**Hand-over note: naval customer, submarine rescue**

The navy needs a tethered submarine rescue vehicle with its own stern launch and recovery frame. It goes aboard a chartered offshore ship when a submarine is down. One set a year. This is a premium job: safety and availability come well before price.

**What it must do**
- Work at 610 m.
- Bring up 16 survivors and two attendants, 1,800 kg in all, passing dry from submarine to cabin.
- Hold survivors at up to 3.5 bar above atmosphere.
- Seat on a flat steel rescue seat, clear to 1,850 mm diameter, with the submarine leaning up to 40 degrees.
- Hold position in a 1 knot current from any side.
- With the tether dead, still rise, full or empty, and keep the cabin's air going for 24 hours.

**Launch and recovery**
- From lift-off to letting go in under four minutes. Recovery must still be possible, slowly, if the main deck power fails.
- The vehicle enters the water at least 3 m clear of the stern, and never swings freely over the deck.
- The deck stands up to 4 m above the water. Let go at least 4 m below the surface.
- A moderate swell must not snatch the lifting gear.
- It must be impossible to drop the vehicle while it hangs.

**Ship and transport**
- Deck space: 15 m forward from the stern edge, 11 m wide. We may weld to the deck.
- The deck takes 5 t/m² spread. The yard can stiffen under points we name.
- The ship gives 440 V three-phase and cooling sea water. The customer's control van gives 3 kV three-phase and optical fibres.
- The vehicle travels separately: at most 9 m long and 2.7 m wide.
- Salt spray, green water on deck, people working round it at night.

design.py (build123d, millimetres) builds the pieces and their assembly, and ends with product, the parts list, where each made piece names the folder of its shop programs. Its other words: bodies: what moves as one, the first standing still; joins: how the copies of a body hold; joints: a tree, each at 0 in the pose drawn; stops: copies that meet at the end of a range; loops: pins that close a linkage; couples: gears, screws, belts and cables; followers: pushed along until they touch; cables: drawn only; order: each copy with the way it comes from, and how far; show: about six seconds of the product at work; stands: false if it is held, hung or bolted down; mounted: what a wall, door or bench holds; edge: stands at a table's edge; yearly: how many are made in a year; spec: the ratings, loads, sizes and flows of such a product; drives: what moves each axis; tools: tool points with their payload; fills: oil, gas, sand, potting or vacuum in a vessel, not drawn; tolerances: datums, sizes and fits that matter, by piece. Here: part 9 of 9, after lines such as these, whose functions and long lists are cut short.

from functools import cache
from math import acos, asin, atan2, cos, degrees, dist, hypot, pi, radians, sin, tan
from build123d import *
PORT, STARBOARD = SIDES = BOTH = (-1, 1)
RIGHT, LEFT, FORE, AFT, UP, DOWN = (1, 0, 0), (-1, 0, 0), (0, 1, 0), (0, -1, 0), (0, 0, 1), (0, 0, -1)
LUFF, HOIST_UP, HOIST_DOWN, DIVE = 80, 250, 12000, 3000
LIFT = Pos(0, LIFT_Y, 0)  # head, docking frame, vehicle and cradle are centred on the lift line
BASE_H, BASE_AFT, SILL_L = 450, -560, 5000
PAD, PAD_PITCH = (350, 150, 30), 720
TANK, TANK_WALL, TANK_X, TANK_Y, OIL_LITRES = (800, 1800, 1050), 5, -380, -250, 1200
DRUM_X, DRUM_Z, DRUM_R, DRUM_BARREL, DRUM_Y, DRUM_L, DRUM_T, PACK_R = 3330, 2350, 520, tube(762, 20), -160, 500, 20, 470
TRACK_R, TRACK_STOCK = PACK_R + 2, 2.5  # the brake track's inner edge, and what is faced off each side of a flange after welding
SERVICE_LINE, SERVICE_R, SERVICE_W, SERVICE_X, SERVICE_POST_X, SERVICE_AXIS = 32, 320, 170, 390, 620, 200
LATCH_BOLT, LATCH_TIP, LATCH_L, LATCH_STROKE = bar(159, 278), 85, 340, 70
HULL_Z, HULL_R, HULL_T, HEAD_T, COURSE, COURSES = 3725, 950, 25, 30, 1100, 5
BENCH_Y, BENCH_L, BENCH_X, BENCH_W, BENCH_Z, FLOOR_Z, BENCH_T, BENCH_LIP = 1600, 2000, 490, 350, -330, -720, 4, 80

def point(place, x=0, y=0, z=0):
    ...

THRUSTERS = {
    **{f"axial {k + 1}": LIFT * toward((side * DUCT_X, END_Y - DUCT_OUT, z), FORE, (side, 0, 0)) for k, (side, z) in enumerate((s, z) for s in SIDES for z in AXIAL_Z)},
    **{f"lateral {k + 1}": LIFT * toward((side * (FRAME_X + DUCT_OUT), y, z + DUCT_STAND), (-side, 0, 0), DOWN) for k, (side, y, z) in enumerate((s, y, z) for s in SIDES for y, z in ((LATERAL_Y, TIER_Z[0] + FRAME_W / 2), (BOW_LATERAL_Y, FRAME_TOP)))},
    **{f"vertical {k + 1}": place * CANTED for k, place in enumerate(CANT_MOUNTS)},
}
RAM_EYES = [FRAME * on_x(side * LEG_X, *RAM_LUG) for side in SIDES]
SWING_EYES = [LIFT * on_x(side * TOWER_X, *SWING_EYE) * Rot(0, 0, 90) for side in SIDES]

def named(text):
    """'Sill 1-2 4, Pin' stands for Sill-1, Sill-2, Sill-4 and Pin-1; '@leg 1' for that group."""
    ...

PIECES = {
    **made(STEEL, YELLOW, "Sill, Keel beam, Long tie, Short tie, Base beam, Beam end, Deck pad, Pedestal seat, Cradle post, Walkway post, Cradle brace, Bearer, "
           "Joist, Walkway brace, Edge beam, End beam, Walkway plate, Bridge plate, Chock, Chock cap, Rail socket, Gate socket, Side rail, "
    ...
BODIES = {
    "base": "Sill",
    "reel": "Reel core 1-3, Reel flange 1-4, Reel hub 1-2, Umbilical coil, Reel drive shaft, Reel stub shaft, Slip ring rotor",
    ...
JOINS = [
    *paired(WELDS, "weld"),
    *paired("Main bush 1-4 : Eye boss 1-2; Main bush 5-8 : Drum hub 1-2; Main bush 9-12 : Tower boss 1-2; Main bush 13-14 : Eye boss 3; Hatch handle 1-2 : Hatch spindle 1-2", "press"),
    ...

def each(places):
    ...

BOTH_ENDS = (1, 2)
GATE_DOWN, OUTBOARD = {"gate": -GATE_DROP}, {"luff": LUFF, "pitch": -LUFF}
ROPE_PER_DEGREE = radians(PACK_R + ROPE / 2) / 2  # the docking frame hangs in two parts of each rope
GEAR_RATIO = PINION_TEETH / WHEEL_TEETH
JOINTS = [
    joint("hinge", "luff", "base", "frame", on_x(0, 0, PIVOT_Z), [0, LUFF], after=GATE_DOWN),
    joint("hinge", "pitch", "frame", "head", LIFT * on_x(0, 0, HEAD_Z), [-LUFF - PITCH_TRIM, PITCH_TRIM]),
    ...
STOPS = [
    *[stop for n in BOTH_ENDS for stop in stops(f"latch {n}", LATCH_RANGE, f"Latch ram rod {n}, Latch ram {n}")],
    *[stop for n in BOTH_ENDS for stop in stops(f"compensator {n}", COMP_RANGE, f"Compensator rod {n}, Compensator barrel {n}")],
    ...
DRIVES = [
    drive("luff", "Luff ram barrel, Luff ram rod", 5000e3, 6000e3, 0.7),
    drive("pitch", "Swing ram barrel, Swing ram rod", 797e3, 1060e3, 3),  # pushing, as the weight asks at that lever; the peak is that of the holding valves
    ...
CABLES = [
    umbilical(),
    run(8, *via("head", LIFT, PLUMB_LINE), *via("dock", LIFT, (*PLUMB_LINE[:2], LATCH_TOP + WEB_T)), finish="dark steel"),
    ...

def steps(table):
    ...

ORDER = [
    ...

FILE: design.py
    *steps("""
        Sill 1; Sill 2 < fore 50; Short tie 1 < starboard 50; Keel beam 1 < starboard 50; Long tie 1 < starboard 50; Keel beam 3 < starboard 50
        Short tie 3 < starboard 50; Sill 3 < starboard 50; Sill 4 < fore 50; Keel beam 2 4 < fore 50; Long tie 2-3 6-7 < up 500; Long tie 4 < port 50
        Long tie 5 < starboard 50; Short tie 2 4 < up 500; Base beam 1-4 < aft 50; Base beam 5 < port 200; Base beam 6 < starboard 200
        Beam end 1-7 < aft 200; Beam end 8 < starboard 50; Deck pad 1-14 < aft 200; Pedestal seat 1-4 < up 50; Cradle post 1-4 < up 50
        Walkway post 1-6 < up 50; Cradle brace 1-6 < up 1550; Bearer 1 < up 50; Bearer 2-3 < up 250; Bearer 4 < up 250; Walkway brace 1 < port 50
        Joist 1 < up 150; Edge beam 1 < port 50; Joist 2 < up 150; Edge beam 2 < fore 50; Joist 3-5 < up 150; Walkway brace 4 < starboard 50
        Joist 6 < up 150; Edge beam 3 < starboard 50; Joist 7 < up 150; Edge beam 4 < fore 50; Joist 8-10 < up 150
        Walkway brace 2 < port 59 fore 8100; Walkway brace 3 < fore 850; Walkway brace 5 < starboard 59 fore 8100; Walkway brace 6 < fore 850
        End beam 1 < aft 50; End beam 2 < fore 50; Walkway plate 1 < up 50; Walkway plate 2 < up 50; Walkway plate 3 < up 50
        Walkway plate 4-5 < up 50; Walkway plate 6 < up 50; Walkway plate 7 < up 50; Walkway plate 8 < up 50; Bridge plate 1-2 < up 50
        Well joist 1 < aft 100 up 150; Well joist 2 < up 150; Bridge plate 3 < up 50; Bridge plate 4 < up 50; Step side 1-2 < up 50
        Stair tread 10-13 < fore 900; Socket web 1-2 < aft 100; Beam stiffener 1-8 < aft 200; Beam stiffener 9-10 < port 200
        Beam stiffener 11-12 < starboard 200; Rail socket 13-14 < starboard 50
        Rail socket 15-18 < fore 50; End rail 1-3 < up 300; Stop plate 2 < port 50
        Chock 1-4 < up 50; Chock cap 1-4 < up 50; Rail socket 1-6 < port 50; Rail socket 7-12 < starboard 50; Gate socket 1-2 < aft 50
        Side rail 1-6 < up 300; Stair stringer 1-2 < fore 900; Stair tread 1-2 < port 750; Stair tread 3-9 < port 400; Stair rail 1 < up 2200
        Stair rail 2 < fore 100; Stair knee rail 1 < back 3850; Stair knee rail 2 < fore 100; Stop plate < aft 50; @pump set < back 1200
        Chock pad 1-4 < up 50; Emergency stop < aft 50; Stop screw 1-2 < aft 150; Emergency stop 2 < port 50; Stop screw 3-4 < port 150; Short rail 1-3 < up 50
        @pedestal 1 < back 950; @pedestal 2 < back 950
        @pedestal 3 < port 1100; @pedestal 4 < fore 1050; Pedestal bolt 1-80 < up 100; Power pack < up 30 fore 3000; @umbilical winch < up 50; @vehicle < up 50; @dock < up 300
        @latch 1 < port 182 up 200; @latch 2 < starboard 182 up 200; Latch ram bolt 1-4 < down 160 fore 3250; Latch cover < up 30 tip 250
        Latch cover bolt 1-8 < up 100; Umbilical termination < up 150; Termination screw 1-4 < up 600
        @luff ram 1 < up 400; @luff ram 2 < up 400; Fork pin 1 < port 450; Fork pin 2 < starboard 450
        Pin cap 3-4 < fore 1800; Pin bolt 3 < starboard 90 up 1400; Pin bolt 4 < port 90 up 1400; @head < up 250; @A-frame < back 900
        Luff pin 1 < port 800; Luff pin 2 < starboard 800; Pin cap 1-2 < up 300; Pin bolt 1 < starboard 90 up 50; Pin bolt 2 < port 90 up 50
        Fork pin 3 < starboard 1000 up 50; Fork pin 4 < port 1000 up 50; Pin cap 5-6 < tip 800; Pin bolt 5 < port 950; Pin bolt 6 < starboard 950
        Head pin 1 < starboard 490 fore 50; Head pin 2 < port 490 fore 50; Pin cap 8-9 < aft 300; Pin bolt 8 < port 90 fore 50
        Pin bolt 9 < starboard 90 fore 50; @swing ram 1 < aft 300; @swing ram 2 < aft 300; Trunnion pin 1 < port 1650
        Trunnion pin 2 < starboard 150 up 50; Trunnion pin 3 < port 150 up 50; Trunnion pin 4 < starboard 1650; Trunnion bolt 1 < port 1650
        Trunnion bolt 2 < starboard 180 up 50; Trunnion bolt 3 < port 180 up 50; Trunnion bolt 4 < starboard 1650; Axle 11-12 < starboard 160 aft 800
        Axle cap 13-14 < aft 800; Axle bolt 13-14 < port 60 up 1900; Axle keeper bolt 11-12 < starboard 35 aft 800
        Pin keeper bolt 1 3 < port 100; Pin keeper bolt 2 4 < starboard 100; Pin keeper bolt 5 8 < starboard 70 aft 50
        Pin keeper bolt 6 9 < port 70 aft 50; @gate < up 300; Gate screw 1-2 < aft 50
    """),
]


# ======== A launch: lift off the cradle, swing out, lower, let go, dive and set the skirt to a leaning seat


def winches(paid_out):
    return {"service reel": round(degrees(paid_out / SERVICE_R)), **{f"winch {n}": round(-paid_out / ROPE_PER_DEGREE / GEAR_RATIO, 1) for n in BOTH_ENDS}}


SHOW = [
    {"move": {**winches(-HOIST_UP), **GATE_DOWN}, "seconds": 0.8},
    {"move": {**OUTBOARD, "reel": 600, "umbilical sheave": 720, "level wind": 250}, "seconds": 3.5},
    {"move": {**winches(2500), "reel": 750, "umbilical sheave": 900, "level wind": 320}, "seconds": 1.5},
    {"move": {"latch 1": LATCH_STROKE, "latch 2": LATCH_STROKE}, "seconds": 0.5},
    {"move": {"dive": 1600, "reel": 840, "umbilical sheave": 1005, **{name: 1440 for name in THRUSTERS}}, "seconds": 1.5},
    {"move": {"upper wedge": 90, "lower wedge": 180, **{name: 2880 for name in THRUSTERS}}, "seconds": 1.5},
]

product = {
    "name": "Tethered submarine rescue vehicle with stern launch and recovery frame",
    "yearly": 1,
    "pieces": PIECES,
    "bodies": {name: named(copies) for name, copies in BODIES.items()},
    "joins": JOINS,
    "joints": JOINTS,
    "stops": STOPS,
    "loops": [
        *[{"between": [f"luff rod {n}", "frame"], "at": point(place), "axis": RIGHT} for n, place in each(RAM_EYES)],
        *[{"between": [f"swing rod {n}", "head"], "at": point(place), "axis": RIGHT} for n, place in each(SWING_EYES)],
    ],
    "couples": [
        *[{"follows": f"drum {n}", "drive": f"winch {n}", "ratio": -GEAR_RATIO, "between": [f"Drum wheel-{n}", f"Winch pinion-{n}"]} for n in BOTH_ENDS],
        {"follows": "hoist", "drive": "drum 1", "ratio": ROPE_PER_DEGREE, "drum": "Drum flange-1"},
    ],
    "followers": [{"joint": f"detent {n}", "between": [f"Detent ball-{n}", f"Hatch dog-{n}"], "toward": 1} for n in BOTH_ENDS],
    "drives": DRIVES,
    "tools": [{"on": "Keel plate-1", "at": point(LIFT, 0, 0, HULL_Z + FLOOR_Z), "payload_kg": 1800}],  # sixteen survivors and two attendants
    "fills": [{"in": "Power pack-1", "of": "mineral oil", "litres": OIL_LITRES}],  # in its tank, with the rams stowed
    "tolerances": {"Drum flange": {"features": [{"at": [(TRACK_R + DRUM_R) / 2, 0, way * DRUM_T / 2], "place": 0.1, "ra": 3.2} for way in BOTH]}},  # the brake's tracks
    "cables": CABLES,
    "order": ORDER,
    "show": SHOW,
    "stands": False,
    "mounted": named("Deck pad 1-14, Sill 1-4, Keel beam 1-4, Winch skid 1-2"),  # welded to the ship's deck, which earths them
    "edge": [0, -1, PAD[1] - BASE_AFT + 40],  # the stern
    "spec": {
        "grams": 77e6,
        "depth_m": 610,
    },
}
